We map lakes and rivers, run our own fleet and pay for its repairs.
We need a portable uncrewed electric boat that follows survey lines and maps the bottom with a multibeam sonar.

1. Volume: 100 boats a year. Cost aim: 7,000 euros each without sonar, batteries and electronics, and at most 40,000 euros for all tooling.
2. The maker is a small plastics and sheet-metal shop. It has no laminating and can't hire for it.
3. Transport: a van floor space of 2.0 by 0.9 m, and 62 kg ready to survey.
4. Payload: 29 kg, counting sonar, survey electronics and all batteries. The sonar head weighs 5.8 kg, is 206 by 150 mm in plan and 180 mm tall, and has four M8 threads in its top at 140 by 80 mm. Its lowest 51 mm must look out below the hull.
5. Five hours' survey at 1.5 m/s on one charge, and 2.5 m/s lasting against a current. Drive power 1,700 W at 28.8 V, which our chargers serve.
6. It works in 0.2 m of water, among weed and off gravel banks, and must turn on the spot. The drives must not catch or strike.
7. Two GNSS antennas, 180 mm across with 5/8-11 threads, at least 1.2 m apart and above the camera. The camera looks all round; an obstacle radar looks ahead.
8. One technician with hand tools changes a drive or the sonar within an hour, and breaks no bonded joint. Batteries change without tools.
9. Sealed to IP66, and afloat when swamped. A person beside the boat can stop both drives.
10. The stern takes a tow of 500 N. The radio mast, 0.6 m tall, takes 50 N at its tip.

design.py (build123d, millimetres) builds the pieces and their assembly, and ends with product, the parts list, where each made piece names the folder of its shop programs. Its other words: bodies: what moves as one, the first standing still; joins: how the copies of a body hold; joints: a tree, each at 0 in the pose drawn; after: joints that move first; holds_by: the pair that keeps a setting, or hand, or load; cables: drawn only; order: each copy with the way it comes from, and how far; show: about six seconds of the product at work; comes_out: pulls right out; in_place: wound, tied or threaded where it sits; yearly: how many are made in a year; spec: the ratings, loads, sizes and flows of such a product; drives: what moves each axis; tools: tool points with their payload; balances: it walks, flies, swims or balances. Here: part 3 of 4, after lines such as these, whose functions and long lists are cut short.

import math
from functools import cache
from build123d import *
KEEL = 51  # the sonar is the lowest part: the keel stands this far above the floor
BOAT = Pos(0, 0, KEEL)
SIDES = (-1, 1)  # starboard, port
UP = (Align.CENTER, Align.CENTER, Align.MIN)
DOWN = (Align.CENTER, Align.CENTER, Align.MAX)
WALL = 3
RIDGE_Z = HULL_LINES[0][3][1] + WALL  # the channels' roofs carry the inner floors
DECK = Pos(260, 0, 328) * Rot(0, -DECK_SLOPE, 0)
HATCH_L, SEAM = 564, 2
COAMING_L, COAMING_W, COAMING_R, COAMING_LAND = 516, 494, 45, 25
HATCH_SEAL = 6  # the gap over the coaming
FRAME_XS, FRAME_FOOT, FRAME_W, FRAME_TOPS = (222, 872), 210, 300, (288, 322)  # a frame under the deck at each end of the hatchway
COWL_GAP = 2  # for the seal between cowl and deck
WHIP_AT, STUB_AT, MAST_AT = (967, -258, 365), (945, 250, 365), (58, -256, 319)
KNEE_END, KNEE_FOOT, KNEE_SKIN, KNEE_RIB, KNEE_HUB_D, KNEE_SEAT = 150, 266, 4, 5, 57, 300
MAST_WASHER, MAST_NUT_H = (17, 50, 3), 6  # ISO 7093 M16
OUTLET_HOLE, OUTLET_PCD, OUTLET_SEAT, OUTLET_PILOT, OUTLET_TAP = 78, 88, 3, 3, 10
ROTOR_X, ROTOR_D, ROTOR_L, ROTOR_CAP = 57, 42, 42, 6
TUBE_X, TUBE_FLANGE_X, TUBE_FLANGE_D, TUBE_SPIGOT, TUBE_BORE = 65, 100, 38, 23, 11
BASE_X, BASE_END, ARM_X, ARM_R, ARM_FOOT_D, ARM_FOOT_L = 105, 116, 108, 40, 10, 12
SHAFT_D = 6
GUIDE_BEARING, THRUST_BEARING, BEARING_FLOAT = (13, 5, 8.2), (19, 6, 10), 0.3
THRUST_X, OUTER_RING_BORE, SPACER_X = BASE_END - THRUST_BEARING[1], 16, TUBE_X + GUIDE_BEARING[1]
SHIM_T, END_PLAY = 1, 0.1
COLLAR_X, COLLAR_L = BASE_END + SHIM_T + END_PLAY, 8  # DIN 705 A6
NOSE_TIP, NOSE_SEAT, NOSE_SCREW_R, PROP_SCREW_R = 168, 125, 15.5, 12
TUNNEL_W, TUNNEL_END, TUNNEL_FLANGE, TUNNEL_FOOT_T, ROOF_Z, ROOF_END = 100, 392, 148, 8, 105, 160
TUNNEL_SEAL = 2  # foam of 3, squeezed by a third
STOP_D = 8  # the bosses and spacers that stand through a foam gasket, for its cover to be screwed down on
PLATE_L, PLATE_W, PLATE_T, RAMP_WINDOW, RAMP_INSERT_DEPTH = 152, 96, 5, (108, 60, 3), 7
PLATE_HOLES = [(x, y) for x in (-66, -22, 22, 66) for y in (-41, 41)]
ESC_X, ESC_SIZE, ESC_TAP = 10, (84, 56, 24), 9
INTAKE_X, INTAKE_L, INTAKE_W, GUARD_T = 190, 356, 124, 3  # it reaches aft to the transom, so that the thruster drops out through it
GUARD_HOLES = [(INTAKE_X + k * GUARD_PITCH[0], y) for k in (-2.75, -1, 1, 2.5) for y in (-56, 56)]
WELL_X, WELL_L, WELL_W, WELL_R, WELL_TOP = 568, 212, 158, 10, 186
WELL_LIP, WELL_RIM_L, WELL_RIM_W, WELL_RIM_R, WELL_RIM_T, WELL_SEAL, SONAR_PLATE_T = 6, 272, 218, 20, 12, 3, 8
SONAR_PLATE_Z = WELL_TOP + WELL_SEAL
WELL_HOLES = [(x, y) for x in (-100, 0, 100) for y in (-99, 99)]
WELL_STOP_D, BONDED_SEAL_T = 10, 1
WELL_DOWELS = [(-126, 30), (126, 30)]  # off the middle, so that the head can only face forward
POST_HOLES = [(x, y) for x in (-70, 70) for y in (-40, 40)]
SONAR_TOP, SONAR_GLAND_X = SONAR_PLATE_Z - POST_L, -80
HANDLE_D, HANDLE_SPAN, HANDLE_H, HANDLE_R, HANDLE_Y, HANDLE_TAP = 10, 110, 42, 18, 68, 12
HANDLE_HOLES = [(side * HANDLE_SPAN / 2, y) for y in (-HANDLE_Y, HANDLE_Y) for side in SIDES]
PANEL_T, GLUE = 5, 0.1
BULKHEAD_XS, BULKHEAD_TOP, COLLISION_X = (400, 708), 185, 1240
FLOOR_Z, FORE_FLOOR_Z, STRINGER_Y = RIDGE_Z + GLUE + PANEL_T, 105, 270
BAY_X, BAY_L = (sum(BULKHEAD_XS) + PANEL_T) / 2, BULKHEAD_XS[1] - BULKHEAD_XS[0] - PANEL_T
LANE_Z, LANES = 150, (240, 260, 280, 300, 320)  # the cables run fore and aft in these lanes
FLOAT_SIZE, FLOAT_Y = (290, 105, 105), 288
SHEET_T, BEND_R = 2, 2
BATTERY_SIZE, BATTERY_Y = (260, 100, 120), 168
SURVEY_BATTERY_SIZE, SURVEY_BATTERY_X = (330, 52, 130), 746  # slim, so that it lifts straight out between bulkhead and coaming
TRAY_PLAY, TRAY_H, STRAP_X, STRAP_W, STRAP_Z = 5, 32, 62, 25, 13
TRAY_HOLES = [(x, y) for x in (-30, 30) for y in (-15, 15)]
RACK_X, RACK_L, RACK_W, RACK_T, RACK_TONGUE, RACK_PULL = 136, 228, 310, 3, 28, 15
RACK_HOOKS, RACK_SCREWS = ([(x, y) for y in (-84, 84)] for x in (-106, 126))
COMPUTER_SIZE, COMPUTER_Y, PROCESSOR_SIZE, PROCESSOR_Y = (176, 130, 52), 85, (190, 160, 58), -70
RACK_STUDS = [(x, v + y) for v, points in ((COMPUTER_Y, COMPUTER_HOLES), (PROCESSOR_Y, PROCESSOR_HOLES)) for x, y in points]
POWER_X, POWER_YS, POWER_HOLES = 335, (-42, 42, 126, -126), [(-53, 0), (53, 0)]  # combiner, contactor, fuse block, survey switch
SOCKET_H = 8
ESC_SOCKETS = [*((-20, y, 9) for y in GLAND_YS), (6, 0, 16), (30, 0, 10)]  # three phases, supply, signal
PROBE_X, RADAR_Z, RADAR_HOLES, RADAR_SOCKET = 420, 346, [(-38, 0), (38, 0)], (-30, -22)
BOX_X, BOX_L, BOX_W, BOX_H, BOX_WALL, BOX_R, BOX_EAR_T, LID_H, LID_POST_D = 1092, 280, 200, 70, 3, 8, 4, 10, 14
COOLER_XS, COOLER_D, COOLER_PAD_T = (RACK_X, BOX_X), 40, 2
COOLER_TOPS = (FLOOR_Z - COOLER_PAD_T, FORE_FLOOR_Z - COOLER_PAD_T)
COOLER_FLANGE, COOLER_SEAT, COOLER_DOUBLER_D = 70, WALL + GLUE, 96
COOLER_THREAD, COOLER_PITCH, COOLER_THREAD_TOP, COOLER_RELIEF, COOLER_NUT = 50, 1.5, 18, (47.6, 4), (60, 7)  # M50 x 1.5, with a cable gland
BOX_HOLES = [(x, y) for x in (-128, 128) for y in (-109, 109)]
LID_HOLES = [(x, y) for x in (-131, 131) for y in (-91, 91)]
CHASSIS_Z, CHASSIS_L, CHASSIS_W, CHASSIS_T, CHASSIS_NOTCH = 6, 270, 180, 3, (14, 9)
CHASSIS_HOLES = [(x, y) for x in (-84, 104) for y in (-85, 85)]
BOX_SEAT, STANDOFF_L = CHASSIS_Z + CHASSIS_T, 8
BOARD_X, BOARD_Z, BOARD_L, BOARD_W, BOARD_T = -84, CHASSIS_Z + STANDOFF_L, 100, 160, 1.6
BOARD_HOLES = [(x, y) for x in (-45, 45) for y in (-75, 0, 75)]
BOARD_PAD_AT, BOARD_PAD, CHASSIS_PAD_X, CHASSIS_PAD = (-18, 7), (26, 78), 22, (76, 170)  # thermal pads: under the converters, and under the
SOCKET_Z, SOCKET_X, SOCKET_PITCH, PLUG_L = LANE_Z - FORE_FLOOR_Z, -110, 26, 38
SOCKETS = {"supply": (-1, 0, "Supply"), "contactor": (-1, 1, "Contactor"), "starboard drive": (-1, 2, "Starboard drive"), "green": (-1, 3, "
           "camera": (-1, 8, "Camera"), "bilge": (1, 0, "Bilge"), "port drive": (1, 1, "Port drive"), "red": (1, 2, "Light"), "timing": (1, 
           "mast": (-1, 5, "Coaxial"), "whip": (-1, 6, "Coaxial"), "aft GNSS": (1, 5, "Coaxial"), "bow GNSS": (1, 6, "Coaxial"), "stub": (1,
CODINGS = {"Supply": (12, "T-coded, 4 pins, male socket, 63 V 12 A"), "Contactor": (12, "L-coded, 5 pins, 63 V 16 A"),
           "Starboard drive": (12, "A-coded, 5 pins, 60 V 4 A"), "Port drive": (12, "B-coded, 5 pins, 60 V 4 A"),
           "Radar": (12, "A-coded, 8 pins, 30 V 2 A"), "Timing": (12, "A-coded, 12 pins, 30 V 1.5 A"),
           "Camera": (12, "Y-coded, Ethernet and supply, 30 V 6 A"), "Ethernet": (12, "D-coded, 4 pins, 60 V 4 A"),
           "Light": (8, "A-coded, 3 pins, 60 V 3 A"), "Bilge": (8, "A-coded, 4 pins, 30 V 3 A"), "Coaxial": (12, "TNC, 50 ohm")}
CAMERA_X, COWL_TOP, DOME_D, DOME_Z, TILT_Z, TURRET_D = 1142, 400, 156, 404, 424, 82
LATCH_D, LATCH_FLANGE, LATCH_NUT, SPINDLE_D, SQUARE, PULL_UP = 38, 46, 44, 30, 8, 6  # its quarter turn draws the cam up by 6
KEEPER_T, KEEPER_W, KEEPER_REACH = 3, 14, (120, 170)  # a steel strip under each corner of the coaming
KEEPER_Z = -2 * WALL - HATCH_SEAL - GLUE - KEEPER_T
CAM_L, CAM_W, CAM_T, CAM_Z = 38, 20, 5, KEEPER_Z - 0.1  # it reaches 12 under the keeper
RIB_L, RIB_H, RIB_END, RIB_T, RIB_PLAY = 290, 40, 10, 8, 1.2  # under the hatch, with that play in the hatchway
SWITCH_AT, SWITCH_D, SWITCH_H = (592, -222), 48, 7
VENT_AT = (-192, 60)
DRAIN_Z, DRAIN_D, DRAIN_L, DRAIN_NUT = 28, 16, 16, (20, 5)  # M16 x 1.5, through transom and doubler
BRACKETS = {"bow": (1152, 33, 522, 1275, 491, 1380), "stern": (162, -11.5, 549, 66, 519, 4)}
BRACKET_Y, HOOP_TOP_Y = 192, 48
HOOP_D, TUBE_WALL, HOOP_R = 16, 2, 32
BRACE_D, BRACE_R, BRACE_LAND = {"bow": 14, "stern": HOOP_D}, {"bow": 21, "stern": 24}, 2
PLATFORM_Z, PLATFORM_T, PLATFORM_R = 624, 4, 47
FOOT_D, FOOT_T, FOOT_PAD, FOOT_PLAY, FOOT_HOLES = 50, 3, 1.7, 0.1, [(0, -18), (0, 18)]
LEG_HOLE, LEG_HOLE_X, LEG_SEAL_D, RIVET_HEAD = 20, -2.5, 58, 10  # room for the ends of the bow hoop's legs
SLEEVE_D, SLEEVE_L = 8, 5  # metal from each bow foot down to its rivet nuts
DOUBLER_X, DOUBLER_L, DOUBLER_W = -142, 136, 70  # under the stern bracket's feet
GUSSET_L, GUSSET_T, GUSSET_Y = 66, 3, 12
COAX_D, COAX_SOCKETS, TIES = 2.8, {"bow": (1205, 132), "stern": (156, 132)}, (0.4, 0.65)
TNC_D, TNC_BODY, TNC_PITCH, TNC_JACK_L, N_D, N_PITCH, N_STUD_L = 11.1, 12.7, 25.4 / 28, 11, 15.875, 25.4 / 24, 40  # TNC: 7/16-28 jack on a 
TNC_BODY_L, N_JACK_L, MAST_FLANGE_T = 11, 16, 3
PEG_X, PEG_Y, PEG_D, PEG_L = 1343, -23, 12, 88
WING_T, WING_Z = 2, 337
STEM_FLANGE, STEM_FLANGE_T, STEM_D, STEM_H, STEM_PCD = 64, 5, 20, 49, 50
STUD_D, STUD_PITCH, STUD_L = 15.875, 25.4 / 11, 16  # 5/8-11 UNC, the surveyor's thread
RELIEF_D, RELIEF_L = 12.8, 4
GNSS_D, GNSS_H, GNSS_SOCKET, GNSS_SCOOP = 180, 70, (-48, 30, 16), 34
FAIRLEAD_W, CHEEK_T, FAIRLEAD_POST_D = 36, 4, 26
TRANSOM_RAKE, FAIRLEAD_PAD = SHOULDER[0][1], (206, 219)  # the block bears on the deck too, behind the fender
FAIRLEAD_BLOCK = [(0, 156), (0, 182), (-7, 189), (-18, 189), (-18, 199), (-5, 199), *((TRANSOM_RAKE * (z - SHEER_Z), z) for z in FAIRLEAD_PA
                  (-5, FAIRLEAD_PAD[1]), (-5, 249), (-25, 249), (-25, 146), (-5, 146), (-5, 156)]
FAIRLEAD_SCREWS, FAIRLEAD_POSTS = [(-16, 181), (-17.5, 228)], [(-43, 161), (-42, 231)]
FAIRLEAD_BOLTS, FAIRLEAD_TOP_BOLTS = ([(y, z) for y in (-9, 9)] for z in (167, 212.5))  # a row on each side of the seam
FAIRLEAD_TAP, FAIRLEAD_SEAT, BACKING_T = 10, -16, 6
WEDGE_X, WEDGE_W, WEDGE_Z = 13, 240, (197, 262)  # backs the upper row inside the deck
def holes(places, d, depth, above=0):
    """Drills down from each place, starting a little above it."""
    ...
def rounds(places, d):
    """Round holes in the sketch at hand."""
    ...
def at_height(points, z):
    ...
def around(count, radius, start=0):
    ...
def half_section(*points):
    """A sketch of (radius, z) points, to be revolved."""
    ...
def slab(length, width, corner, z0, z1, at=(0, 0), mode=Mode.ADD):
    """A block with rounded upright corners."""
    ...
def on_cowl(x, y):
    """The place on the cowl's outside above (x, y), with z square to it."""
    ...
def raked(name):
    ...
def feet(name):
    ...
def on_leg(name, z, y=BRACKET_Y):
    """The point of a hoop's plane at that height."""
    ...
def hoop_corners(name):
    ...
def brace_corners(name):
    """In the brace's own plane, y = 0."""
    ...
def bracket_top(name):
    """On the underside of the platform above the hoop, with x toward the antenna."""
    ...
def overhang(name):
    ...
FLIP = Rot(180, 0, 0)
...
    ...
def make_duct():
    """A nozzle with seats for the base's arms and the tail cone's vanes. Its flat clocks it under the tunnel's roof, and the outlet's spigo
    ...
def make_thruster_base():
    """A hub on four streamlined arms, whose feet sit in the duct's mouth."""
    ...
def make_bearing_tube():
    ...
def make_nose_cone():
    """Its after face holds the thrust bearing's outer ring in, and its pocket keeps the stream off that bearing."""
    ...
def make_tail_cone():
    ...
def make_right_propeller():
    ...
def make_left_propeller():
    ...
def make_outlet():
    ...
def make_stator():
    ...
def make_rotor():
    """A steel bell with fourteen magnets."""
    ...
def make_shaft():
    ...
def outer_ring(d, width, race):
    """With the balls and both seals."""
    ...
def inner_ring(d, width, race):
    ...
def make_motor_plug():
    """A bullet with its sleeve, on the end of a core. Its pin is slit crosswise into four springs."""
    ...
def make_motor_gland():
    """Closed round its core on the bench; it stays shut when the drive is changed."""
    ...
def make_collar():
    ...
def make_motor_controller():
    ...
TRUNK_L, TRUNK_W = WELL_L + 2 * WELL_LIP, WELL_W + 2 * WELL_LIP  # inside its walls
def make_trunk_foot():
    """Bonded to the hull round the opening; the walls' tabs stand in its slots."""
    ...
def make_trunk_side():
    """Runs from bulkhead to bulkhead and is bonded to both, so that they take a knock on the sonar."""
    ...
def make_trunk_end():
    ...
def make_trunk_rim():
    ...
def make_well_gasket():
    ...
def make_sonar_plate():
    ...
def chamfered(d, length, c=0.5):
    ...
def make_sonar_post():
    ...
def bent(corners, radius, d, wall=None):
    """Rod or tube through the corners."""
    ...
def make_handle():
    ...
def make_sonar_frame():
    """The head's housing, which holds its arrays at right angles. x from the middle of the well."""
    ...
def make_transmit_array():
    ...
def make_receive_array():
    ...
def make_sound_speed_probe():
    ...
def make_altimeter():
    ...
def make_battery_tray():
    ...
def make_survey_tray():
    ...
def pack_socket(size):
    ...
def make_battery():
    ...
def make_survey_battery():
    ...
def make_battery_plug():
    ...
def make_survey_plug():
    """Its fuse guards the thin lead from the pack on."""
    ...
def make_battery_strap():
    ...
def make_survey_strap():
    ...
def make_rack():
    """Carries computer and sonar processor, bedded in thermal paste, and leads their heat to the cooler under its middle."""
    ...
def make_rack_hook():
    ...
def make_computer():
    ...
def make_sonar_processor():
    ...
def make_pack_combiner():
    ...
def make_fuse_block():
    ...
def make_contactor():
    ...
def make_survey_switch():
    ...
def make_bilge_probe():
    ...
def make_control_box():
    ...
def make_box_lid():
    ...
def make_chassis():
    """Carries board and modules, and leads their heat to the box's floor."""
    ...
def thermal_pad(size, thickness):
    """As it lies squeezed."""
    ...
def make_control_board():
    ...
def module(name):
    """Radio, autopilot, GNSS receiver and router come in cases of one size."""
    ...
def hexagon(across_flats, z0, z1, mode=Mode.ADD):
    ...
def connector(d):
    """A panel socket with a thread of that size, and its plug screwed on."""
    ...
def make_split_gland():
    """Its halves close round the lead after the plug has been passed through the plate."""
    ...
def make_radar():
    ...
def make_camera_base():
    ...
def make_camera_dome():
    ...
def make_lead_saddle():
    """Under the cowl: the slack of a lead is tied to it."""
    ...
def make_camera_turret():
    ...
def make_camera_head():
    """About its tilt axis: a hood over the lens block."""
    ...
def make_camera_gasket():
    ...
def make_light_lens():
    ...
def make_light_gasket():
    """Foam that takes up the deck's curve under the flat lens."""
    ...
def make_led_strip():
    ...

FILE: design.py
def make_latch_housing():
    with BuildPart() as housing:
        revolve(half_section((SPINDLE_D / 2, CAM_Z + 0.5), (LATCH_D / 2, CAM_Z + 0.5), (LATCH_D / 2, 0), (LATCH_FLANGE / 2, 0), (LATCH_FLANGE / 2, 0.5), (LATCH_FLANGE / 2 - 2, 1.5),
                             (SPINDLE_D / 2 + 2, 1.5), (SPINDLE_D / 2 + 2, -5 - PULL_UP), (SPINDLE_D / 2, -5 - PULL_UP)), Axis.Z)
    return housing.part


def make_latch_spindle():
    """Its bail lies folded in its head; raised, it turns the latch and lifts the hatch. A helix in the housing lets it down as it opens."""
    r = SPINDLE_D / 2 - 0.03
    with BuildPart() as spindle:
        revolve(half_section((0, CAM_Z), (r, CAM_Z), (r, -5), (r + 2, -5), (r + 2, 1.5), (0, 1.5)), Axis.Z)
        with BuildSketch(Plane.XY.offset(1.5)):
            Circle(r - 3)
            split(bisect_by=Plane.YZ.offset(-2))
        extrude(amount=-5, mode=Mode.SUBTRACT)
        with Locations((0, 0, CAM_Z)):
            Box(SQUARE, SQUARE, CAM_T - 0.2, align=DOWN)
        holes([Pos(0, 0, CAM_Z - CAM_T) * FLIP], 5, 9)
    return spindle.part


def make_latch_cam():
    """The chamfered tip swings in under the keeper before it is drawn up."""
    with BuildPart() as cam:
        with BuildSketch(Plane((CAM_L / 2 - CAM_W / 4, 0, CAM_Z))):
            SlotOverall(CAM_L + CAM_W / 2, CAM_W)
        extrude(amount=-CAM_T)
        chamfer(cam.edges().group_by(Axis.Z)[-1], 1.5)
        Box(SQUARE + 0.1, SQUARE + 0.1, 3 * -CAM_Z, mode=Mode.SUBTRACT)
    return cam.part


def turned(*points):
    """A round bought part from its (radius, z) outline."""
    with BuildPart() as part:
        revolve(half_section((0, points[0][1]), *points, (0, points[-1][1])), Axis.Z)
    return part.part


def make_main_switch():
    r = SWITCH_D / 2
    return turned((9, -34), (9, -20), (11, -20), (11, 0), (r, 0), (r, SWITCH_H - 4), (r - 5, SWITCH_H - 3), (r - 5, SWITCH_H - 1), (r - 7, SWITCH_H))


def make_vent():
    return turned((6, -11), (6, 0), (8.5, 0), (8.5, 5), (7, 6))


def make_drain_plug():
    """The socket, with its plug screwed in."""
    body = turned((DRAIN_D / 2, -DRAIN_L), (DRAIN_D / 2, 0), (12.5, 0), (12.5, 1.5), (11, 2.5), (7.5, 2.5), (7.5, 4))
    with BuildPart() as drain:
        add(body)
        hexagon(6, -1, 4, Mode.SUBTRACT)
    return drain.part


# ---- Antennas and their brackets


TNC_STUD = [(TNC_D / 2, -TNC_BODY_L - TNC_JACK_L), (TNC_D / 2, -TNC_BODY_L), (TNC_BODY / 2, -TNC_BODY_L), (TNC_BODY / 2, 0)]


def make_deck_socket():
    """A TNC feed-through, with the plug of the antenna's lead screwed on."""
    return turned(*TNC_STUD, (9, 0), (9, 2.5), (TNC_D / 2, 2.5), (TNC_D / 2, 8), (7, 8), (7, 20), (5, 20), (5, 30), (3, PLUG_L))


def make_antenna_plug():
    """Screwed on after the antenna is tight on its stem."""
    body = turned((7, 1), (7, 14), (5, 14), (5, 24), (3, PLUG_L - 6))
    with BuildPart() as plug:
        add(body)
        holes([FLIP], TNC_D, TNC_JACK_L - 1)
    return plug.part

def make_cable_tie():
    """Round the hoop and the lead, which lies beside it toward x."""
    r, lead = HOOP_D / 2, (HOOP_D + COAX_D) / 2 + 0.2
    lean = math.acos((r - COAX_D / 2 - 0.2) / lead)
    with BuildPart() as tie:
        with BuildSketch():
            for grow, mode in ((1, Mode.ADD), (0, Mode.SUBTRACT)):
                ends = [(0, r + grow), (lead, COAX_D / 2 + 0.2 + grow)]
                flank = [(x + radius * math.cos(lean), radius * math.sin(lean)) for x, radius in ends]
                with BuildLine():
                    for side in SIDES:
                        Line(*((x, side * y) for x, y in flank))
                    for (u, v), (x, radius), side in zip(flank, ends, SIDES):
                        ThreePointArc((u, v), (x + side * radius, 0), (u, -v))
                make_face(mode=mode)
        extrude(amount=1.8, both=True)
    return tie.part


def make_whip_base():
    return turned(*TNC_STUD, (15, 0), (14, 48))


def make_whip():
    return turned((11, 48), (11, 53), (9, 55), (6.5, 100), (4.5, 101), (4, 136), (1.6, 140), (1.6, 310), (6, 313), (6, 347), (1.5, 350), (1.2, 615))


def make_stub_antenna():
    return turned(*TNC_STUD, (8, 0), (8, 12), (4.5, 15), (4.5, 92), (3, 95))


def make_mast_socket():
    """An N feed-through, which stays in the deck."""
    r = N_D / 2
    return turned((r, -N_STUD_L), (r, 0), (21, 0), (21, MAST_FLANGE_T), (r, MAST_FLANGE_T), (r, MAST_FLANGE_T + N_JACK_L))


def make_mast_sleeve():
    """Its N plug screws onto the socket by hand, so that the mast comes off from outside for transport."""
    tube = turned((12, MAST_FLANGE_T), (12, 117))
    with BuildPart() as sleeve:
        add(tube)
        holes([Pos(0, 0, MAST_FLANGE_T) * FLIP], N_D, N_JACK_L + 1)
    return sleeve.part


def make_mast():
    return turned((11, 117), (11, 612), (9, 614))


ANTENNA_SOCKET = Pos(GNSS_SOCKET) * Rot(-90, 0, 0)


def make_gnss_antenna():
    r = GNSS_D / 2
    with BuildPart() as antenna:
        with BuildSketch(Plane.XZ) as section:
            with BuildLine():
                Polyline((0, GNSS_H), (0, 0), (20, 0), (r - 8, 34), (r, 35), (r, 57), (r - 8, 59))
                Spline((r - 8, 59), (45, 64), (0, GNSS_H), tangents=((-1, 0.05), (-1, 0)))
            make_face()
            fillet(section.vertices().group_by(Axis.X)[-1], 3)
        revolve(axis=Axis.Z)
        for turn in range(45, 360, 90):  # four scoops under the dish
            with BuildSketch(Plane.XZ.rotated((0, 0, turn - GNSS_SCOOP / 2))) as scoop:
                Polygon((21, 0), (r, 0), (r, 29), (30, 29), align=None)
                fillet(scoop.vertices().group_by(Axis.Y)[-1].sort_by(Axis.X)[0], 10)
            revolve(axis=Axis.Z, revolution_arc=GNSS_SCOOP, mode=Mode.SUBTRACT)
        with Locations(ANTENNA_SOCKET):  # its TNC socket faces to port
            Cylinder(6.5, 45, align=DOWN)
            Cylinder(TNC_D / 2, TNC_JACK_L - 1, align=UP)
        holes([FLIP], STUD_D, STUD_L + 2)
    return antenna.part


STEM_PROFILE = [(STEM_FLANGE / 2, 0), (STEM_FLANGE / 2, STEM_FLANGE_T - 0.5), (STEM_FLANGE / 2 - 0.5, STEM_FLANGE_T), (STEM_D / 2, STEM_FLANGE_T), (STEM_D / 2, STEM_H),
                (STUD_D / 2, STEM_H), (STUD_D / 2, STEM_H + STUD_L - 1.5), (STUD_D / 2 - 1.5, STEM_H + STUD_L)]


def make_antenna_stem():
    with BuildPart() as stem:
        revolve(half_section((0, 0), *STEM_PROFILE, (0, STEM_H + STUD_L)), Axis.Z)
        with Locations((0, 0, STEM_H)):  # the thread's relief
            Cylinder(STUD_D / 2, RELIEF_L, align=UP, mode=Mode.SUBTRACT)
            Cylinder(RELIEF_D / 2, RELIEF_L, align=UP)
        holes(at_height(STEM_HOLES, STEM_FLANGE_T), 4, STEM_FLANGE_T)
    return stem.part


def beside_hoop(name, share):
    """On the axis of a hoop's port shoulder, that far from its top toward its crank; z runs down the tube, and x to the antenna's side."""
    crank, top = hoop_corners(name)[1:3]
    out = raked(name).cross(Vector(0, -1 if name == "bow" else 1, 0))
    return Location(Plane(top + (crank - top) * share, x_dir=out, z_dir=crank - top))


def hoop(name):
    return bent(hoop_corners(name), HOOP_R, HOOP_D, TUBE_WALL)


def make_bow_hoop():
    return hoop("bow")


def make_stern_hoop():
    return hoop("stern")


def brace(name):
    """Its upper end is notched to the hoop's leg."""
    corners = brace_corners(name)
    end = corners[2] + (corners[1] - corners[2]).normalized() * BRACE_LAND
    tube = bent([*corners[:2], end], BRACE_R[name], BRACE_D[name], TUBE_WALL)
    with BuildPart() as part:
        add(tube)
        with Locations(Plane(corners[-1], z_dir=raked(name))):
            Cylinder(HOOP_D / 2, 40, mode=Mode.SUBTRACT)
    return part.part


def make_bow_brace():
    return brace("bow")


def make_stern_brace():
    return brace("stern")


def foot_plate(slot, thickness=FOOT_T, hole=5.5):
    with BuildPart() as plate:
        with BuildSketch():
            Circle(FOOT_D / 2)
            SlotOverall(*slot, mode=Mode.SUBTRACT)
            rounds(FOOT_HOLES, hole)
        extrude(amount=thickness)
    return plate.part


def make_bow_foot():
    return foot_plate((22.5, HOOP_D + FOOT_PLAY))


def make_stern_foot():
    return foot_plate((17.2, HOOP_D + FOOT_PLAY))


def make_brace_foot():
    return foot_plate((17.2, BRACE_D["bow"] + FOOT_PLAY))


def make_foot_pad():
    return foot_plate((27, 18), 2, SLEEVE_D)


def platform(name):
    reach = overhang(name)
    with BuildPart() as plate:
        with BuildSketch() as plan:
            with Locations((reach, 0)):
                Circle(PLATFORM_R)
            Polygon((-5, -32), (reach, -PLATFORM_R), (reach, PLATFORM_R), (-5, 32), align=None)
            fillet(plan.vertices().group_by(Axis.X)[0], 4)
        extrude(amount=PLATFORM_T)
        countersinks([Pos(reach + x, y, 0) * FLIP for x, y in STEM_HOLES], 4, PLATFORM_T)
    return plate.part


def make_bow_platform():
    return platform("bow")


def make_stern_platform():
    return platform("stern")


def make_gusset():
    with BuildPart() as gusset:
        with BuildSketch():
            Polygon((3, 0), (3, -11), (12, -11), (GUSSET_L, -2), (GUSSET_L, 0), align=None)
            rounds([(0, -HOOP_D / 2)], HOOP_D + 0.2)
        extrude(amount=GUSSET_T)
    return gusset.part


def make_peg():
    with BuildPart() as peg:
        Cylinder(PEG_D / 2, PEG_L, align=DOWN)
    return peg.part


def make_wing_plate():
    """Fills the stern bracket between brace and leg; drawn in the boat's x and z."""
    aft, top = brace_corners("stern")[0].X - 4, BRACKETS["stern"][4] + 5
    with BuildPart() as plate:
        with BuildSketch() as side:
            Polygon((aft, WING_Z), (on_leg("stern", WING_Z).X + 5, WING_Z), (on_leg("stern", top).X + 5, top), (aft, top), align=None)
            fillet(side.vertices().group_by(Axis.Y)[-1].sort_by(Axis.X)[0], BRACE_R["stern"])
        extrude(amount=WING_T)
    return plate.part


# ---- Towing fairlead on the transom; drawn in the boat's x and z


def make_fairlead_block():
    with BuildPart() as block:
        with BuildSketch() as side:
            Polygon(*FAIRLEAD_BLOCK, align=None)
            fillet([v for v in side.vertices() if (round(v.X), round(v.Y)) in ((-18, 189), (-18, 199), (-5, 156), (-5, FAIRLEAD_PAD[1]))], 4.5)
        extrude(amount=FAIRLEAD_W / 2, both=True)
        holes([turn * Pos(x, way * y, FAIRLEAD_W / 2) for turn, way in ((Pos(), 1), (FLIP, -1)) for x, y in FAIRLEAD_SCREWS], 4, FAIRLEAD_TAP)
        seats = [Pos(FAIRLEAD_SEAT, z, y) * Rot(0, 90, 0) for y, z in FAIRLEAD_BOLTS + FAIRLEAD_TOP_BOLTS]
        holes(seats, 6.6, 0, 4 - FAIRLEAD_SEAT)
        holes(seats, 11, 10)
    return block.part


def make_fairlead_cheek():
    with BuildPart() as cheek:
        with BuildSketch():
            with BuildLine():
                Polyline((-25, 150), (-25, 171), (-7, 171), (-7, 189), (-18, 189), (-18, 199), (-7, 199), (-7, 217), (-11, 221), (-11, 279))
                ThreePointArc((-11, 279), (-24.5, 292.5), (-38, 279))
                Polyline((-38, 279), (-38, 240), (-54, 234))
                ThreePointArc((-54, 234), (-64, 194), (-54, 153))
                ThreePointArc((-54, 153), (-40, 145), (-25, 150))
            make_face()
            rounds([(-24.5, 280)], 15)
            rounds([(-24.5, 262)], 6)
            rounds(FAIRLEAD_SCREWS + FAIRLEAD_POSTS, 4.5)
        extrude(amount=CHEEK_T, dir=(0, 0, 1))
    return cheek.part


def make_fairlead_post():
    with BuildPart() as post:
        revolve(half_section((0, 0), *chamfered(FAIRLEAD_POST_D, FAIRLEAD_W), (0, FAIRLEAD_W)), Axis.Z)
        holes([Pos(0, 0, FAIRLEAD_W), FLIP], 4, FAIRLEAD_TAP)
    return post.part


def make_backing_plate():
    with BuildPart() as plate:
        slab(70, 30, 6, 0, BACKING_T)
        holes([(y, 0, BACKING_T) for y, _ in FAIRLEAD_BOLTS], 6, BACKING_T)
    return plate.part


# ---- Standard parts, all stainless


@cache
def standard(name):
    """A screw, nut, insert or pin by its standard's name."""
    kind, size = name.split()
    d, length = (*map(float, size.lstrip("M").split("x")), 0)[:2]
    r = d / 2
    with BuildPart() as part:
        if kind in ("ISO4762", "ISO7380", "ISO10642", "TAPPING"):
            head = {"ISO4762": [(r, 0), (k := {3: 2.75, 4: 3.5, 5: 4.25, 6: 5, 8: 6.5}.get(d, d), 0), (k, 0.9 * d), (k - 0.1 * d, d)],
                    "ISO7380": [(r, 0), (0.95 * d, 0), (0.95 * d, 0.1 * d), (0.75 * d, 0.37 * d), (0.42 * d, 0.55 * d)],
                    "ISO10642": [(r, -0.62 * d), (1.12 * d, 0)],
                    "TAPPING": [(r, 0), (0.95 * d, 0), (0.95 * d, 0.48 * d), (0.62 * d, 0.83 * d)]}[kind]
            top, point = head[-1][1], 0.8 * d if kind == "TAPPING" else 0.12 * d
            revolve(half_section((0, -length), (r - min(point, 0.8 * r), -length), (r, point - length), *head, (0, top)), Axis.Z)
            hexagon(0.62 * d, top - 0.4 * d, top, Mode.SUBTRACT)
        elif kind == "ISO4026":
            revolve(half_section((0, -length), (r - 0.5, -length), (r, 0.5 - length), (r, 0), (0, 0)), Axis.Z)
            hexagon(r, -1.5, 0, Mode.SUBTRACT)
        elif kind == "DIN464":
            revolve(half_section((0, -length), (r - 0.5, -length), (r, 0.5 - length), (r, 0), (d, 0), (d, 1.5 * d), (2 * d, 1.5 * d), (2 * d, 2.4 * d), (0, 2.4 * d)), Axis.Z)
            hexagon(0.75 * d, 1.7 * d, 2.4 * d, Mode.SUBTRACT)
        elif kind == "STUD":
            Cylinder(r, length, align=UP)
        elif kind == "ISO2338":
            revolve(half_section((0, 0), *chamfered(d, length, 0.1 * d), (0, length)), Axis.Z)
        else:
            if kind == "ISO10511":
                flats, height = {3: (5.5, 2.4), 4: (7, 3.2), 5: (8, 4.7)}[d]
                hexagon(flats, 0, height)
                Cylinder(0.46 * flats, 1.25 * d, align=UP)
            elif kind == "STANDOFF":
                Cylinder(2.1, length, align=UP)
            elif kind == "INSERT":
                Cylinder(r + 0.5, length, align=DOWN)
            Cylinder(r, 40, mode=Mode.SUBTRACT)
    return part.part


def make_rivet_nut():
    """Closed below; its head, with the seal under it, is what the cowl is screwed down on."""
    head = COWL_GAP - 0.25
    with BuildPart() as nut:
        revolve(half_section((0, -18), (3.2, -18), (3.5, -17), (3.5, 0), (RIVET_HEAD / 2, 0), (RIVET_HEAD / 2, head - 0.45), (3.2, head), (2.5, head), (2.5, -15), (0, -15)), Axis.Z)
    return nut.part


def make_long_rivet_nut():
    """For the deck with its doubler; a sleeve stands on its flat head."""
    head = WALL + COWL_GAP + FOOT_PAD - SLEEVE_L
    with BuildPart() as nut:
        revolve(half_section((0, -25), (3.2, -25), (3.5, -24), (3.5, 0), (RIVET_HEAD / 2, 0), (RIVET_HEAD / 2, head - 0.4), (SLEEVE_D / 2, head), (2.5, head), (2.5, -22), (0, -22)), Axis.Z)
    return nut.part


def panel_nut(d, across_flats, height=3):
    with BuildPart() as nut:
        hexagon(across_flats, 0, height)
        holes([(0, 0, height)], d, height)
    return nut.part


def washer(bore, outside, thickness):
    with BuildPart() as ring:
        Cylinder(outside / 2, thickness, align=UP)
        holes([(0, 0, thickness)], bore, thickness)
    return ring.part


# ---- Where the copies stand, in the boat's frame


def spread(frames, points, z, turn=Pos()):
    """A pattern of holes at height z, in each of the frames."""
    return [frame * Pos(x, y, z) * turn for frame in frames for x, y in points]


def put(shape, *places):
    return [BOAT * place * shape for place in places]


SIDE_VIEW = Rot(90, 0, 0)  # x forward, y up, z to starboard
RAMPS = [tunnel * RAMP for tunnel in TUNNELS]
PLATES = [ramp * Pos(0, 0, -TUNNEL_SEAL - PLATE_T) for ramp in RAMPS]
SIDE_FLOORS = [TRAYS[0] * Rot(0, 0, 180), TRAYS[1]]
BATTERIES = [tray * Pos(0, 0, SHEET_T) for tray in TRAYS]
ESCS = [plate * Pos(ESC_X, 0, PLATE_T) for plate in PLATES]
COMPUTER, PROCESSOR = (RACK * Pos(0, y, RACK_T) for y in (COMPUTER_Y, PROCESSOR_Y))
COOLERS = [Pos(x, 0, 0) for x in COOLER_XS]
SONAR_PLATE = WELL * Pos(0, 0, SONAR_PLATE_Z)
MOTOR_PLUGS = spread(ESCS, [(x, y) for x, y, _ in ESC_SOCKETS[:3]], ESC_SIZE[2] + SOCKET_H)
GUIDE_BEARINGS, THRUST_BEARINGS = ([shaft * Pos(0, 0, x) for shaft in SHAFTS] for x in (TUBE_X, THRUST_X))
PACK_SOCKETS = [pack * pack_socket(size) for pack, size in zip(BATTERIES, (BATTERY_SIZE, BATTERY_SIZE, SURVEY_BATTERY_SIZE))]
STRAPS = [(side * STRAP_X, 0) for side in SIDES]
BOARD = BOX * Pos(BOARD_X, 0, BOARD_Z)
RADAR = Pos(COLLISION_X + PANEL_T, 0, RADAR_Z) * ATHWART
ANTENNAS = [Pos(stem.position) * Pos(0, 0, STEM_H) for stem in STEMS]
ON_PAD = Pos(0, 0, FOOT_PAD)
FLOOR_FIXINGS = spread([Pos()], AFT_FLOOR_HOLES, FLOOR_Z) + spread(TRAYS[:2], TRAY_HOLES, 0) + spread([Pos()], FORE_FLOOR_HOLES, FORE_FLOOR_Z)
THROUGH_DECK = Pos(0, 0, -WALL) * FLIP
THROUGH_DOUBLER = Pos(0, 0, -WALL - GLUE - PANEL_T) * FLIP
ANTENNA_SEATS = [Pos(*at) * THROUGH_DECK for at in (WHIP_AT, STUB_AT)]
MAST_SEAT = Pos(*MAST_AT[:2], KNEE_SEAT) * FLIP
SOCKET_NUTS = {d: [BOX * place * Pos(0, 0, -BOX_WALL) * FLIP for name, place in WALL_SOCKETS.items() if SOCKET_THREADS[name] == d] for d in (12, 8)}
QUARTERS = [Rot(0, 0, 180), Rot(0, 180, 0), FLIP, Pos()]  # turn what is drawn for the hatch's fore port corner to each corner
RIBS = [DECK * Pos(HATCH_L / 2, 0, -WALL - GLUE) * Rot(0, 0, turn) * Pos(0, size / 2 - COAMING_LAND - RIB_PLAY, 0) * SIDE_VIEW
        for turn, size in ((0, COAMING_W), (90, COAMING_L), (180, COAMING_W), (270, COAMING_L))]

# name: its standard, and the places of its copies
FASTENERS = {
    "Guard insert": ("INSERT M3x5", spread(TUNNELS, GUARD_HOLES, WALL, FLIP)),
    "Guard screw": ("ISO10642 M3x8", spread(TUNNELS, GUARD_HOLES, WALL - GUARD_T, FLIP)),
    "Tunnel insert": ("INSERT M4x6", spread(RAMPS, PLATE_HOLES, 0, FLIP)),
    "Plate screw": ("ISO10642 M4x12", spread(PLATES, PLATE_HOLES, 0, FLIP)),
    "Outlet screw": ("ISO4762 M4x25", spread(SHAFTS, OUTLET_HOLES, -OUTLET_SEAT, FLIP)),
    "Arm screw": ("TAPPING 2.9x13", [shaft * screw for shaft in SHAFTS for screw in ARM_SCREWS]),
    "Nose screw": ("ISO4762 M3x25", spread(SHAFTS, around(2, NOSE_SCREW_R), NOSE_SEAT)),
    "Propeller screw": ("ISO7380 M3x8", spread(SHAFTS, around(2, PROP_SCREW_R), ROTOR_X - 3, FLIP)),
    "Collar screw": ("ISO4026 M4x4", [shaft * Pos(0, SHAFT_D / 2 + 3.5, COLLAR_X + COLLAR_L / 2) * Rot(-90, 0, 0) for shaft in SHAFTS]),
    "Controller screw": ("ISO10642 M4x12", spread(PLATES, ESC_SCREWS, 0, FLIP)),
    "Well insert": ("INSERT M5x8", spread([WELL], WELL_HOLES, WELL_TOP)),
    "Well dowel": ("ISO2338 6x22", spread([WELL], WELL_DOWELS, WELL_TOP - WELL_RIM_T)),
    "Well screw": ("ISO4762 M5x20", spread([SONAR_PLATE], WELL_HOLES, SONAR_PLATE_T)),
    "Handle screw": ("ISO4762 M5x16", spread([SONAR_PLATE], HANDLE_HOLES, -BONDED_SEAL_T, FLIP)),
    "Sonar screw": ("ISO4762 M8x80", spread([SONAR_PLATE], POST_HOLES, SONAR_PLATE_T + BONDED_SEAL_T)),
    "Floor insert": ("INSERT M4x5", FLOOR_FIXINGS),
    "Tray screw": ("ISO7380 M4x8", spread(TRAYS, TRAY_HOLES, SHEET_T)),
    "Thumb screw": ("DIN464 M4x8", spread([RACK], RACK_SCREWS, RACK_T)),
    "Rack stud": ("STUD M4x12", spread([RACK], RACK_STUDS, 0)),
    "Rack nut": ("ISO10511 M4", spread([RACK], RACK_STUDS, RACK_T + 3)),
    "Unit screw": ("ISO4762 M4x8", spread(POWER_UNITS, POWER_HOLES, 3)),
    "Box screw": ("ISO4762 M4x10", spread([BOX], BOX_HOLES, BOX_EAR_T)),
    "Lid screw": ("ISO4762 M5x20", spread([BOX], LID_HOLES, BOX_H + LID_H)),
    "Standoff": (f"STANDOFF M3x{STANDOFF_L}", spread([BOX], STANDOFF_HOLES, CHASSIS_Z)),
    "Chassis screw": ("ISO7380 M3x6", spread([BOX], CHASSIS_HOLES, BOX_SEAT)),
    "Board screw": ("ISO7380 M3x6", spread([BOARD], BOARD_HOLES, BOARD_T) + spread([BOX], MODULE_SCREWS, BOX_SEAT + BOARD_T)),
    "Radar screw": ("ISO4762 M4x12", spread([RADAR], RADAR_HOLES, -PANEL_T, FLIP)),
    "Camera screw": ("ISO7380 M4x10", [Pos(on_cowl(CAMERA_X + x, y).position) for x, y in CAMERA_HOLES]),
    "Cowl screw": ("ISO7380 M5x16", COWL_FIXINGS),
    "Saddle screw": ("ISO7380 M3x8", SADDLES),
    "Bow foot screw": ("ISO7380 M5x30", [place * Pos(0, 0, FOOT_PAD + FOOT_T) for place in BOW_FIXINGS]),
    "Stern foot screw": ("ISO7380 M5x20", [place * Pos(0, 0, FOOT_PAD + FOOT_T) for place in STERN_FIXINGS]),
    "Stern foot nut": ("ISO10511 M5", [place * THROUGH_DOUBLER * Pos(0, 0, 1) for place in STERN_FIXINGS]),
    "Stem screw": ("ISO10642 M4x8", spread(STEMS, STEM_HOLES, -PLATFORM_T, FLIP)),
    "Cam screw": ("ISO4762 M5x8", [latch * Pos(0, 0, CAM_Z - CAM_T - 1) * FLIP for latch in LATCHES]),
    "Cheek screw": ("ISO7380 M4x12", [SIDE_VIEW * Pos(x, z, -side * (FAIRLEAD_W / 2 + CHEEK_T)) * Rot(90 + 90 * side, 0, 0) for side in SIDES for x, z in FAIRLEAD_SCREWS + FAIRLEAD_POSTS]),
    "Fairlead bolt": ("ISO4762 M6x30", spread([ATHWART], FAIRLEAD_BOLTS, FAIRLEAD_SEAT, FLIP)),
    "Fairlead top bolt": ("ISO4762 M6x35", spread([ATHWART], FAIRLEAD_TOP_BOLTS, FAIRLEAD_SEAT, FLIP)),
}
# These pass from the wet side to the dry, and have an O-ring under the head
SEALING = {"Controller screw": 0.7, "Camera screw": 0.7, "Saddle screw": 0.5, "Bow foot screw": 0.8, "Stern foot screw": 0.8, "Fairlead bolt": 1, "Fairlead top bolt": 1}  # their pitches


def fitted(name):
    size, places = FASTENERS[name]
    return put(standard(size), *places)


def leads_of(kind):
    return [name for name in SOCKETS if SOCKETS[name][2] == kind]


def plugged(kind):
    return put(connector(CODINGS[kind][0]), *(BOX * WALL_SOCKETS[name] for name in leads_of(kind)))


if __name__ == "__main__":
    assembly = Compound(children=[
        BOAT * make_hull(),  # Hull-1
        BOAT * make_deck(),  # Deck-1
        BOAT * DECK * make_hatch(),  # Hatch-1
        BOAT * make_cowl(),  # Cowl-1
        BOAT * make_cowl_seal(),  # Cowl seal-1
        BOAT * make_visor(),  # Visor-1
        BOAT * make_fender(),  # Fender-1
        BOAT * DECK * Pos(HATCH_L / 2, 0, -WALL - HATCH_SEAL) * make_hatch_gasket(),  # Hatch gasket-1
        *put(make_hatch_rib(), *RIBS),  # Hatch rib
        *put(make_latch_doubler(), *(DECK * Pos(HATCH_L / 2, 0, -WALL - GLUE - PANEL_T / 2) * turn for turn in QUARTERS)),  # Latch doubler
        *put(make_latch_keeper(), *(DECK * Pos(HATCH_L / 2, 0, KEEPER_Z + KEEPER_T / 2) * turn for turn in QUARTERS)),  # Latch keeper
        BOAT * Pos(FRAME_XS[0], 0, 0) * ATHWART * make_aft_frame(),  # Aft frame-1
        BOAT * Pos(FRAME_XS[1], 0, 0) * ATHWART * make_fore_frame(),  # Fore frame-1
        BOAT * make_starboard_bow_doubler(),  # Starboard bow doubler-1
        BOAT * make_port_bow_doubler(),  # Port bow doubler-1
        BOAT * ATHWART * make_transom_wedge(),  # Transom wedge-1
        BOAT * make_mast_knee(),  # Mast knee-1
        *put(make_leg_seal(), *(place * UNDER_COWL * Pos(0, 0, -0.5) for place in feet("bow")[:2])),  # Leg seal
        *put(make_deck_doubler(), *(DECK * Pos(DOUBLER_X, side * BRACKET_Y, -WALL - GLUE - PANEL_T) for side in SIDES)),  # Deck doubler
        BOAT * Pos(WALL + GLUE, 0, 0) * ATHWART * make_transom_doubler(),  # Transom doubler-1
        *put(make_corner_doubler(), Pos(WALL + GLUE + PANEL_T, 0, 0) * Rot(0, 0, 180) * ATHWART, Pos(WALL + GLUE, 0, 0) * ATHWART),  # Corner doubler
        BOAT * make_floor_foam(),  # Floor foam-1
        BOAT * make_forepeak_foam(),  # Forepeak foam-1
        *put(make_bulkhead(), *(Pos(x, 0, 0) * ATHWART for x in BULKHEAD_XS)),  # Bulkhead
        BOAT * Pos(COLLISION_X, 0, 0) * ATHWART * make_collision_bulkhead(),  # Collision bulkhead-1
        *put(make_cable_comb(), *(Pos(x + PANEL_T, side * LANES[2], LANE_Z) * ATHWART for x in BULKHEAD_XS for side in SIDES)),  # Cable comb
        *put(make_stringer(), *(Pos(BAY_X, side * STRINGER_Y + PANEL_T / 2, (WALL + RIDGE_Z) / 2) * SIDE_VIEW for side in SIDES)),  # Stringer
        BOAT * Pos(0, 0, FLOOR_Z) * make_aft_floor(),  # Aft floor-1
        *put(make_side_floor(), *SIDE_FLOORS),  # Side floor
        BOAT * Pos(0, 0, FORE_FLOOR_Z) * make_fore_floor(),  # Fore floor-1
        *put(make_buoyancy_block(), *(Pos(BAY_X, side * FLOAT_Y, FLOOR_Z) for side in SIDES)),  # Buoyancy block
        BOAT * ATHWART * Pos(0, DRAIN_Z, 0) * FLIP * make_drain_plug(),  # Drain plug-1
        BOAT * ATHWART * Pos(0, DRAIN_Z, WALL + GLUE + PANEL_T) * panel_nut(DRAIN_D, *DRAIN_NUT),  # Drain nut-1
        *put(make_cooler_doubler(), *(place * Pos(0, 0, COOLER_SEAT) for place in COOLERS)),  # Cooler doubler
        BOAT * COOLERS[0] * make_aft_cooler(),  # Aft cooler-1
        BOAT * COOLERS[1] * make_fore_cooler(),  # Fore cooler-1
        *put(panel_nut(COOLER_THREAD, *COOLER_NUT), *(place * Pos(0, 0, COOLER_SEAT + PANEL_T) for place in COOLERS)),  # Cooler nut
        *put(make_cooler_pad(), *(place * Pos(0, 0, top) for place, top in zip(COOLERS, COOLER_TOPS))),  # Cooler pad
        *put(make_tunnel_wall(), *(tunnel * ATHWART for tunnel in TUNNELS)),  # Tunnel wall
        *put(make_tunnel_foot(), *TUNNELS),  # Tunnel foot
        *put(make_tunnel_side(), *(tunnel * Pos(0, side * (TUNNEL_W + PANEL_T) / 2, 0) * SIDE_VIEW for tunnel in TUNNELS for side in SIDES)),  # Tunnel side
        *put(make_tunnel_ramp(), *TUNNELS),  # Tunnel ramp
        *put(washer(4.3, STOP_D, TUNNEL_SEAL), *spread(PLATES, PLATE_HOLES, PLATE_T)),  # Tunnel spacer
        *put(make_weed_guard(), *(tunnel * Pos(0, 0, WALL - GUARD_T) for tunnel in TUNNELS)),  # Weed guard
        *put(make_tunnel_gasket(), *(plate * Pos(0, 0, PLATE_T) for plate in PLATES)),  # Tunnel gasket

        *put(make_mounting_plate(), *PLATES),  # Mounting plate
        *put(make_motor_controller(), *ESCS),  # Motor controller
        *put(make_motor_gland(), *spread(PLATES, GLAND_HOLES, PLATE_T)),  # Motor gland
        *put(make_motor_plug(), *MOTOR_PLUGS),  # Motor plug
        *put(make_duct(), *SHAFTS),  # Duct
        *put(make_thruster_base(), *SHAFTS),  # Thruster base
        *put(make_bearing_tube(), *SHAFTS),  # Bearing tube
        *put(outer_ring(*GUIDE_BEARING), *GUIDE_BEARINGS),  # Bearing outer ring
        *put(inner_ring(*GUIDE_BEARING), *GUIDE_BEARINGS),  # Bearing inner ring
        *put(washer(SHAFT_D + 0.1, 8, THRUST_X - SPACER_X), *(shaft * Pos(0, 0, SPACER_X) for shaft in SHAFTS)),  # Bearing spacer
        *put(outer_ring(*THRUST_BEARING), *THRUST_BEARINGS),  # Thrust outer ring
        *put(inner_ring(*THRUST_BEARING), *THRUST_BEARINGS),  # Thrust inner ring
        *put(washer(SHAFT_D, 8, SHIM_T), *(shaft * Pos(0, 0, BASE_END) for shaft in SHAFTS)),  # Shim
        *put(make_stator(), *SHAFTS),  # Stator
        *put(make_rotor(), *SHAFTS),  # Rotor
        *put(make_shaft(), *SHAFTS),  # Shaft
        *put(make_collar(), *(shaft * Pos(0, 0, COLLAR_X) for shaft in SHAFTS)),  # Collar
        *put(make_nose_cone(), *SHAFTS),  # Nose cone
        *put(make_tail_cone(), *SHAFTS),  # Tail cone
        BOAT * SHAFTS[0] * make_right_propeller(),  # Right propeller-1
        BOAT * SHAFTS[1] * make_left_propeller(),  # Left propeller-1
        *put(make_outlet(), *SHAFTS),  # Outlet
        BOAT * WELL * Pos(0, 0, WALL) * make_trunk_foot(),  # Trunk foot-1
        *put(make_trunk_side(), *(WELL * Pos(0, side * (TRUNK_W + PANEL_T) / 2, 0) * SIDE_VIEW for side in SIDES)),  # Trunk side
        *put(make_trunk_end(), *(WELL * Pos(side * (TRUNK_L + PANEL_T) / 2, 0, 0) * ATHWART for side in SIDES)),  # Trunk end
        BOAT * WELL * Pos(0, 0, WELL_TOP) * make_trunk_rim(),  # Trunk rim-1
        *put(washer(5.3, WELL_STOP_D, WELL_SEAL), *spread([WELL], WELL_HOLES, WELL_TOP)),  # Well spacer
        BOAT * WELL * Pos(0, 0, WELL_TOP) * make_well_gasket(),  # Well gasket-1
        BOAT * SONAR_PLATE * make_sonar_plate(),  # Sonar plate-1
        BOAT * SONAR_PLATE * Pos(SONAR_GLAND_X, 0, SONAR_PLATE_T) * make_split_gland(),  # Split gland-1
        *put(make_handle(), *(SONAR_PLATE * Pos(0, side * HANDLE_Y, SONAR_PLATE_T) for side in SIDES)),  # Handle
        *put(washer(5.7, 10, BONDED_SEAL_T), *spread([SONAR_PLATE], HANDLE_HOLES, 0, FLIP)),  # Handle seal
        *put(washer(8.7, 14, BONDED_SEAL_T), *spread([SONAR_PLATE], POST_HOLES, SONAR_PLATE_T)),  # Post seal
        *put(make_sonar_post(), *spread([WELL], POST_HOLES, SONAR_TOP)),  # Sonar post
        BOAT * WELL * make_sonar_frame(),  # Sonar frame-1
        BOAT * WELL * make_transmit_array(),  # Transmit array-1
        BOAT * WELL * make_receive_array(),  # Receive array-1
        BOAT * WELL * Pos(-54, -52, 0) * make_sound_speed_probe(),  # Sound speed probe-1
        BOAT * WELL * Pos(-17, -50, 0) * make_altimeter(),  # Altimeter-1
        *put(make_battery_tray(), *TRAYS[:2]),  # Battery tray
        *put(make_battery(), *BATTERIES[:2]),  # Battery
        *put(make_battery_plug(), *PACK_SOCKETS[:2]),  # Battery plug
        *put(make_battery_strap(), *spread(TRAYS[:2], STRAPS, 0)),  # Battery strap
        BOAT * TRAYS[2] * make_survey_tray(),  # Survey tray-1
        BOAT * BATTERIES[2] * make_survey_battery(),  # Survey battery-1
        BOAT * PACK_SOCKETS[2] * make_survey_plug(),  # Survey plug-1
        *put(make_survey_strap(), *spread(TRAYS[2:], STRAPS, 0)),  # Survey strap
        BOAT * RACK * make_rack(),  # Rack-1
        *put(make_rack_hook(), *spread([RACK], RACK_HOOKS, 0)),  # Rack hook
        BOAT * COMPUTER * make_computer(),  # Computer-1
        BOAT * PROCESSOR * make_sonar_processor(),  # Sonar processor-1
        BOAT * POWER_UNITS[0] * make_pack_combiner(),  # Pack combiner-1
        BOAT * POWER_UNITS[1] * make_contactor(),  # Contactor-1
        BOAT * POWER_UNITS[2] * make_fuse_block(),  # Fuse block-1
        BOAT * POWER_UNITS[3] * make_survey_switch(),  # Survey switch-1
        BOAT * Pos(PROBE_X, 0, WALL) * make_bilge_probe(),  # Bilge probe-1
        BOAT * BOX * make_control_box(),  # Control box-1
        BOAT * BOX * Pos(0, 0, BOX_H) * make_box_lid(),  # Box lid-1
        BOAT * BOX * Pos(CHASSIS_PAD_X, 0, BOX_WALL) * thermal_pad(CHASSIS_PAD, CHASSIS_Z - BOX_WALL),  # Chassis pad-1
        BOAT * BOX * Pos(0, 0, CHASSIS_Z) * make_chassis(),  # Chassis-1
        BOAT * BOARD * Pos(*BOARD_PAD_AT, BOX_SEAT - BOARD_Z) * thermal_pad(BOARD_PAD, BOARD_Z - BOX_SEAT),  # Board pad-1
        BOAT * BOARD * make_control_board(),  # Control board-1
        BOAT * BOX * MODULES["radio"] * module("radio"),  # Radio-1
        BOAT * BOX * MODULES["autopilot"] * module("autopilot"),  # Autopilot-1
        BOAT * BOX * MODULES["GNSS"] * module("GNSS"),  # GNSS receiver-1
        BOAT * BOX * MODULES["router"] * module("router"),  # Router-1
        *plugged("Supply"),  # Supply connector
        *plugged("Contactor"),  # Contactor connector
        *plugged("Starboard drive"),  # Starboard drive connector
        *plugged("Port drive"),  # Port drive connector
        *plugged("Radar"),  # Radar connector
        *plugged("Timing"),  # Timing connector
        *plugged("Camera"),  # Camera connector
        *plugged("Ethernet"),  # Ethernet connector
        *plugged("Light"),  # Light connector
        *plugged("Bilge"),  # Bilge connector
        *plugged("Coaxial"),  # Coaxial connector
        *put(panel_nut(12, 14), *SOCKET_NUTS[12], DECK * Pos(*VENT_AT, 0) * THROUGH_DECK),  # Connector nut
        *put(panel_nut(8, 10), *SOCKET_NUTS[8]),  # Small connector nut
        BOAT * RADAR * make_radar(),  # Radar-1
        BOAT * CAMERA * make_camera_base(),  # Camera base-1
        BOAT * CAMERA * make_camera_dome(),  # Camera dome-1
        BOAT * CAMERA * make_camera_turret(),  # Camera turret-1
        BOAT * Pos(CAMERA_X, 0, TILT_Z) * make_camera_head(),  # Camera head-1
        BOAT * CAMERA * make_camera_gasket(),  # Camera gasket-1
        *put(make_lead_saddle(), *(place * THROUGH_DECK for place in SADDLES)),  # Lead saddle
        BOAT * LIGHTS[0] * make_light_lens(),  # Green lens-1
        BOAT * LIGHTS[1] * make_light_lens(),  # Red lens-1
        BOAT * LIGHTS[0] * make_led_strip(),  # Green LED strip-1
        BOAT * LIGHTS[1] * make_led_strip(),  # Red LED strip-1
        *put(make_light_gasket(), *LIGHTS),  # Light gasket
        *put(make_latch_housing(), *LATCHES),  # Latch housing
        *put(make_latch_spindle(), *LATCHES),  # Latch spindle
        *put(washer(LATCH_D, LATCH_NUT, 5), *(latch * THROUGH_DOUBLER for latch in LATCHES)),  # Latch nut
        *put(make_latch_cam(), *LATCHES),  # Latch cam
        *put(washer(5.3, 15, 1), *(latch * Pos(0, 0, CAM_Z - CAM_T) * FLIP for latch in LATCHES), *(place * THROUGH_DOUBLER for place in STERN_FIXINGS)),  # Large washer
        *put(washer(13, 24, 2.5), *ANTENNA_SEATS),  # Antenna washer
        *put(panel_nut(TNC_BODY, 16), *(seat * Pos(0, 0, 2.5) for seat in ANTENNA_SEATS), DECK_SOCKETS[0] * THROUGH_DECK * Pos(0, 0, 0.2), DECK_SOCKETS[1] * THROUGH_DECK),  # TNC nut
        BOAT * MAST_SEAT * washer(*MAST_WASHER),  # Mast washer-1
        BOAT * MAST_SEAT * Pos(0, 0, MAST_WASHER[2]) * panel_nut(N_D, 22, MAST_NUT_H),  # Mast nut-1
        BOAT * SWITCH * make_main_switch(),  # Main switch-1
        BOAT * SWITCH * THROUGH_DECK * panel_nut(22, 26),  # Switch nut-1
        BOAT * DECK * Pos(*VENT_AT, 0) * make_vent(),  # Vent-1
        BOAT * Pos(*WHIP_AT) * make_whip_base(),  # Whip base-1
        BOAT * Pos(*WHIP_AT) * make_whip(),  # Whip-1
        BOAT * Pos(*STUB_AT) * make_stub_antenna(),  # Stub antenna-1
        BOAT * Pos(*MAST_AT) * make_mast_socket(),  # Mast socket-1
        BOAT * Pos(*MAST_AT) * make_mast_sleeve(),  # Mast sleeve-1
        BOAT * Pos(*MAST_AT) * make_mast(),  # Mast-1
        *put(make_gnss_antenna(), *ANTENNAS),  # GNSS antenna
        *put(make_antenna_stem(), *STEMS),  # Antenna stem
        *put(make_antenna_plug(), *(antenna * ANTENNA_SOCKET for antenna in ANTENNAS)),  # Antenna plug
        *put(make_cable_tie(), *(beside_hoop(name, share) for name in BRACKETS for share in TIES)),  # Cable tie
        *put(make_deck_socket(), *DECK_SOCKETS),  # Deck socket
        BOAT * make_bow_hoop(),  # Bow hoop-1
        BOAT * make_stern_hoop(),  # Stern hoop-1
        *put(make_bow_brace(), *(Pos(0, side * BRACKET_Y, 0) for side in SIDES)),  # Bow brace
        *put(make_stern_brace(), *(Pos(0, side * BRACKET_Y, 0) for side in SIDES)),  # Stern brace
        *put(make_bow_foot(), *(place * ON_PAD for place in feet("bow")[:2])),  # Bow foot
        *put(make_stern_foot(), *(place * ON_PAD for place in feet("stern"))),  # Stern foot
        *put(make_brace_foot(), *(place * ON_PAD for place in feet("bow")[2:])),  # Brace foot
        *put(make_foot_pad(), *(place * Pos(0, 0, FOOT_PAD - 2) for name in BRACKETS for place in feet(name))),  # Foot pad
        *put(washer(5.3, SLEEVE_D, SLEEVE_L), *(place * Pos(0, 0, FOOT_PAD - SLEEVE_L) for place in BOW_FIXINGS)),  # Foot sleeve
        BOAT * bracket_top("bow") * make_bow_platform(),  # Bow platform-1
        BOAT * bracket_top("stern") * make_stern_platform(),  # Stern platform-1
        *put(make_gusset(), *(bracket_top(name) * Pos(0, side * GUSSET_Y + GUSSET_T / 2, 0) * SIDE_VIEW for name in BRACKETS for side in SIDES)),  # Gusset
        BOAT * Pos(PEG_X, PEG_Y, PLATFORM_Z) * make_peg(),  # Peg-1
        *put(make_wing_plate(), *(Pos(0, side * (BRACKET_Y + (HOOP_D + WING_T) / 2) + WING_T / 2, 0) * SIDE_VIEW for side in SIDES)),  # Wing plate
        BOAT * SIDE_VIEW * make_fairlead_block(),  # Fairlead block-1
        *put(make_fairlead_cheek(), *(Pos(0, side * (FAIRLEAD_W + CHEEK_T) / 2 + CHEEK_T / 2, 0) * SIDE_VIEW for side in SIDES)),  # Fairlead cheek
        *put(make_fairlead_post(), *spread([SIDE_VIEW], FAIRLEAD_POSTS, -FAIRLEAD_W / 2)),  # Fairlead post
        *put(make_backing_plate(), ATHWART * Pos(0, FAIRLEAD_BOLTS[0][1], WALL + GLUE + PANEL_T), ATHWART * Pos(0, FAIRLEAD_TOP_BOLTS[0][1], WEDGE_X)),  # Backing plate
        *put(make_rivet_nut(), *(place * UNDER_COWL for place in COWL_FIXINGS)),  # Rivet nut
        *put(make_long_rivet_nut(), *(place * UNDER_COWL for place in BOW_FIXINGS)),  # Long rivet nut
        *fitted("Guard insert"),  # Guard insert
        *fitted("Guard screw"),  # Guard screw
        *fitted("Tunnel insert"),  # Tunnel insert
        *fitted("Plate screw"),  # Plate screw
        *fitted("Outlet screw"),  # Outlet screw
        *fitted("Arm screw"),  # Arm screw
        *fitted("Nose screw"),  # Nose screw
        *fitted("Propeller screw"),  # Propeller screw
        *fitted("Collar screw"),  # Collar screw
        *fitted("Controller screw"),  # Controller screw
        *fitted("Well insert"),  # Well insert
        *fitted("Well dowel"),  # Well dowel
        *fitted("Well screw"),  # Well screw
        *fitted("Handle screw"),  # Handle screw
        *fitted("Sonar screw"),  # Sonar screw
        *fitted("Floor insert"),  # Floor insert
        *fitted("Tray screw"),  # Tray screw
        *fitted("Thumb screw"),  # Thumb screw
        *fitted("Rack stud"),  # Rack stud
        *fitted("Rack nut"),  # Rack nut
        *fitted("Unit screw"),  # Unit screw
        *fitted("Box screw"),  # Box screw
        *fitted("Lid screw"),  # Lid screw
        *fitted("Standoff"),  # Standoff
        *fitted("Chassis screw"),  # Chassis screw
        *fitted("Board screw"),  # Board screw
        *fitted("Radar screw"),  # Radar screw
        *fitted("Camera screw"),  # Camera screw
        *fitted("Cowl screw"),  # Cowl screw
        *fitted("Saddle screw"),  # Saddle screw
        *fitted("Bow foot screw"),  # Bow foot screw
        *fitted("Stern foot screw"),  # Stern foot screw
        *fitted("Stern foot nut"),  # Stern foot nut
        *fitted("Stem screw"),  # Stem screw
        *fitted("Cam screw"),  # Cam screw
        *fitted("Cheek screw"),  # Cheek screw
        *fitted("Fairlead bolt"),  # Fairlead bolt
        *fitted("Fairlead top bolt"),  # Fairlead top bolt
    ])


def copies(name, first=1, last=None):
    """The copies of a piece by their numbers; all of a fastener's, if none is named."""
    return [f"{name}-{n}" for n in range(first, (last or (len(FASTENERS[name][1]) if name in FASTENERS else first)) + 1)]


def share(name, n):
    """Those of a fastener that belong to the starboard (1) or the port (2) side."""
    half = len(FASTENERS[name][1]) // 2
    return copies(name, (n - 1) * half + 1, n * half)


def joined(names, to, how):
    return [[name, to, how] for name in names]


def spot(place):
    """A point of the boat's frame in the product's."""
    point = place.position if isinstance(place, Location) else Vector(place)
    return [round(point.X, 2), round(point.Y, 2), round(point.Z + KEEL, 2)]


def way(place, z=1):
    return [round(z * v, 4) for v in Plane(place).z_dir]


def made(name, material, finish, **more):
    return {name: {"folder": name.lower().replace(" ", "_"), "material": material, "finish": finish, **more}}


def bought(name, what, material, finish, grams, *threads):
    return {name: {"bought": what, "material": material, "finish": finish, "grams": grams, **({"threads": [t for group in threads for t in group]} if threads else {})}}


def thread(d, pitch, points, z0, z1, male=False):
    return [{"male": male, "d": d, "pitch": pitch, "from": [x, y, z0], "to": [x, y, z1]} for x, y in points]


def step(names, source=(0, 0, 1), travel=40):
    return {"put": [names] if isinstance(names, str) else names, "from": list(source), "travel": travel}


def driven(name, names=None, travel=30):
    """Steps for fasteners, each along its own axis: those that point one way go in together."""
    size, places = FASTENERS[name]
    ways = {}
    for copy in names or copies(name):
        ways.setdefault(tuple(way(places[int(copy.rpartition("-")[2]) - 1])), []).append(copy)
    return [step(group, source, travel) for source, group in ways.items()]


def group(name, *steps):
    """A sub-assembly that begins with the copy named first."""
    return {"group": name, "steps": [{"put": steps[0] if isinstance(steps[0], list) else [steps[0]]}, *steps[1:]]}


def cable(d, finish, *corners):
    """A cable from corner to corner, each rounded to over three diameters, or to the radius that is given with it."""
    points = [c.position if isinstance(c, Location) else c if isinstance(c, Vector) else Vector(c[:3]) for c in corners]
    ways = [(b - a).normalized() for a, b in zip(points, points[1:])]
    through = [(points[0], ways[0])]
    for corner, point, before, after in zip(corners[1:], points[1:], ways, ways[1:]):
        radius = corner[3] if isinstance(corner, tuple) and len(corner) > 3 else 3.4 * d
        reach = radius * math.tan(math.radians(before.get_angle(after)) / 2)
        through += [(p, w) for p, w in ((point - before * reach, before), (point + after * reach, after)) if (p - through[-1][0]).length > 1]
    through.append((points[-1], ways[-1]))
    return {"d": d, "finish": finish, "through": [["boat", spot(p), [round(v, 4) for v in w]] for p, w in through]}


def socket(place, height, sockets, k):
    return (place * Pos(*sockets[k][:2], height + SOCKET_H)).position


def level(point, z):
    return Vector(point.X, point.Y, z)


def arch(d, finish, a, b, z):
    """Up from one socket, across at height z, and down into another."""
    return cable(d, finish, a, level(a, z), level(b, z), b)


def plug(name, out=0):
    """The tail of one of the control box's plugs, or a point further out."""
    return (BOX * WALL_SOCKETS[name] * Pos(0, 0, PLUG_L + out)).position


def lane(name, k, x):
    """From a plug outboard to its lane, and aft to x."""
    start = plug(name)
    y = math.copysign(LANES[k], start.Y)
    return [start, (start.X, y, LANE_Z), (x, y, LANE_Z)]


def down_to(point, z):
    return [level(point, z), point]
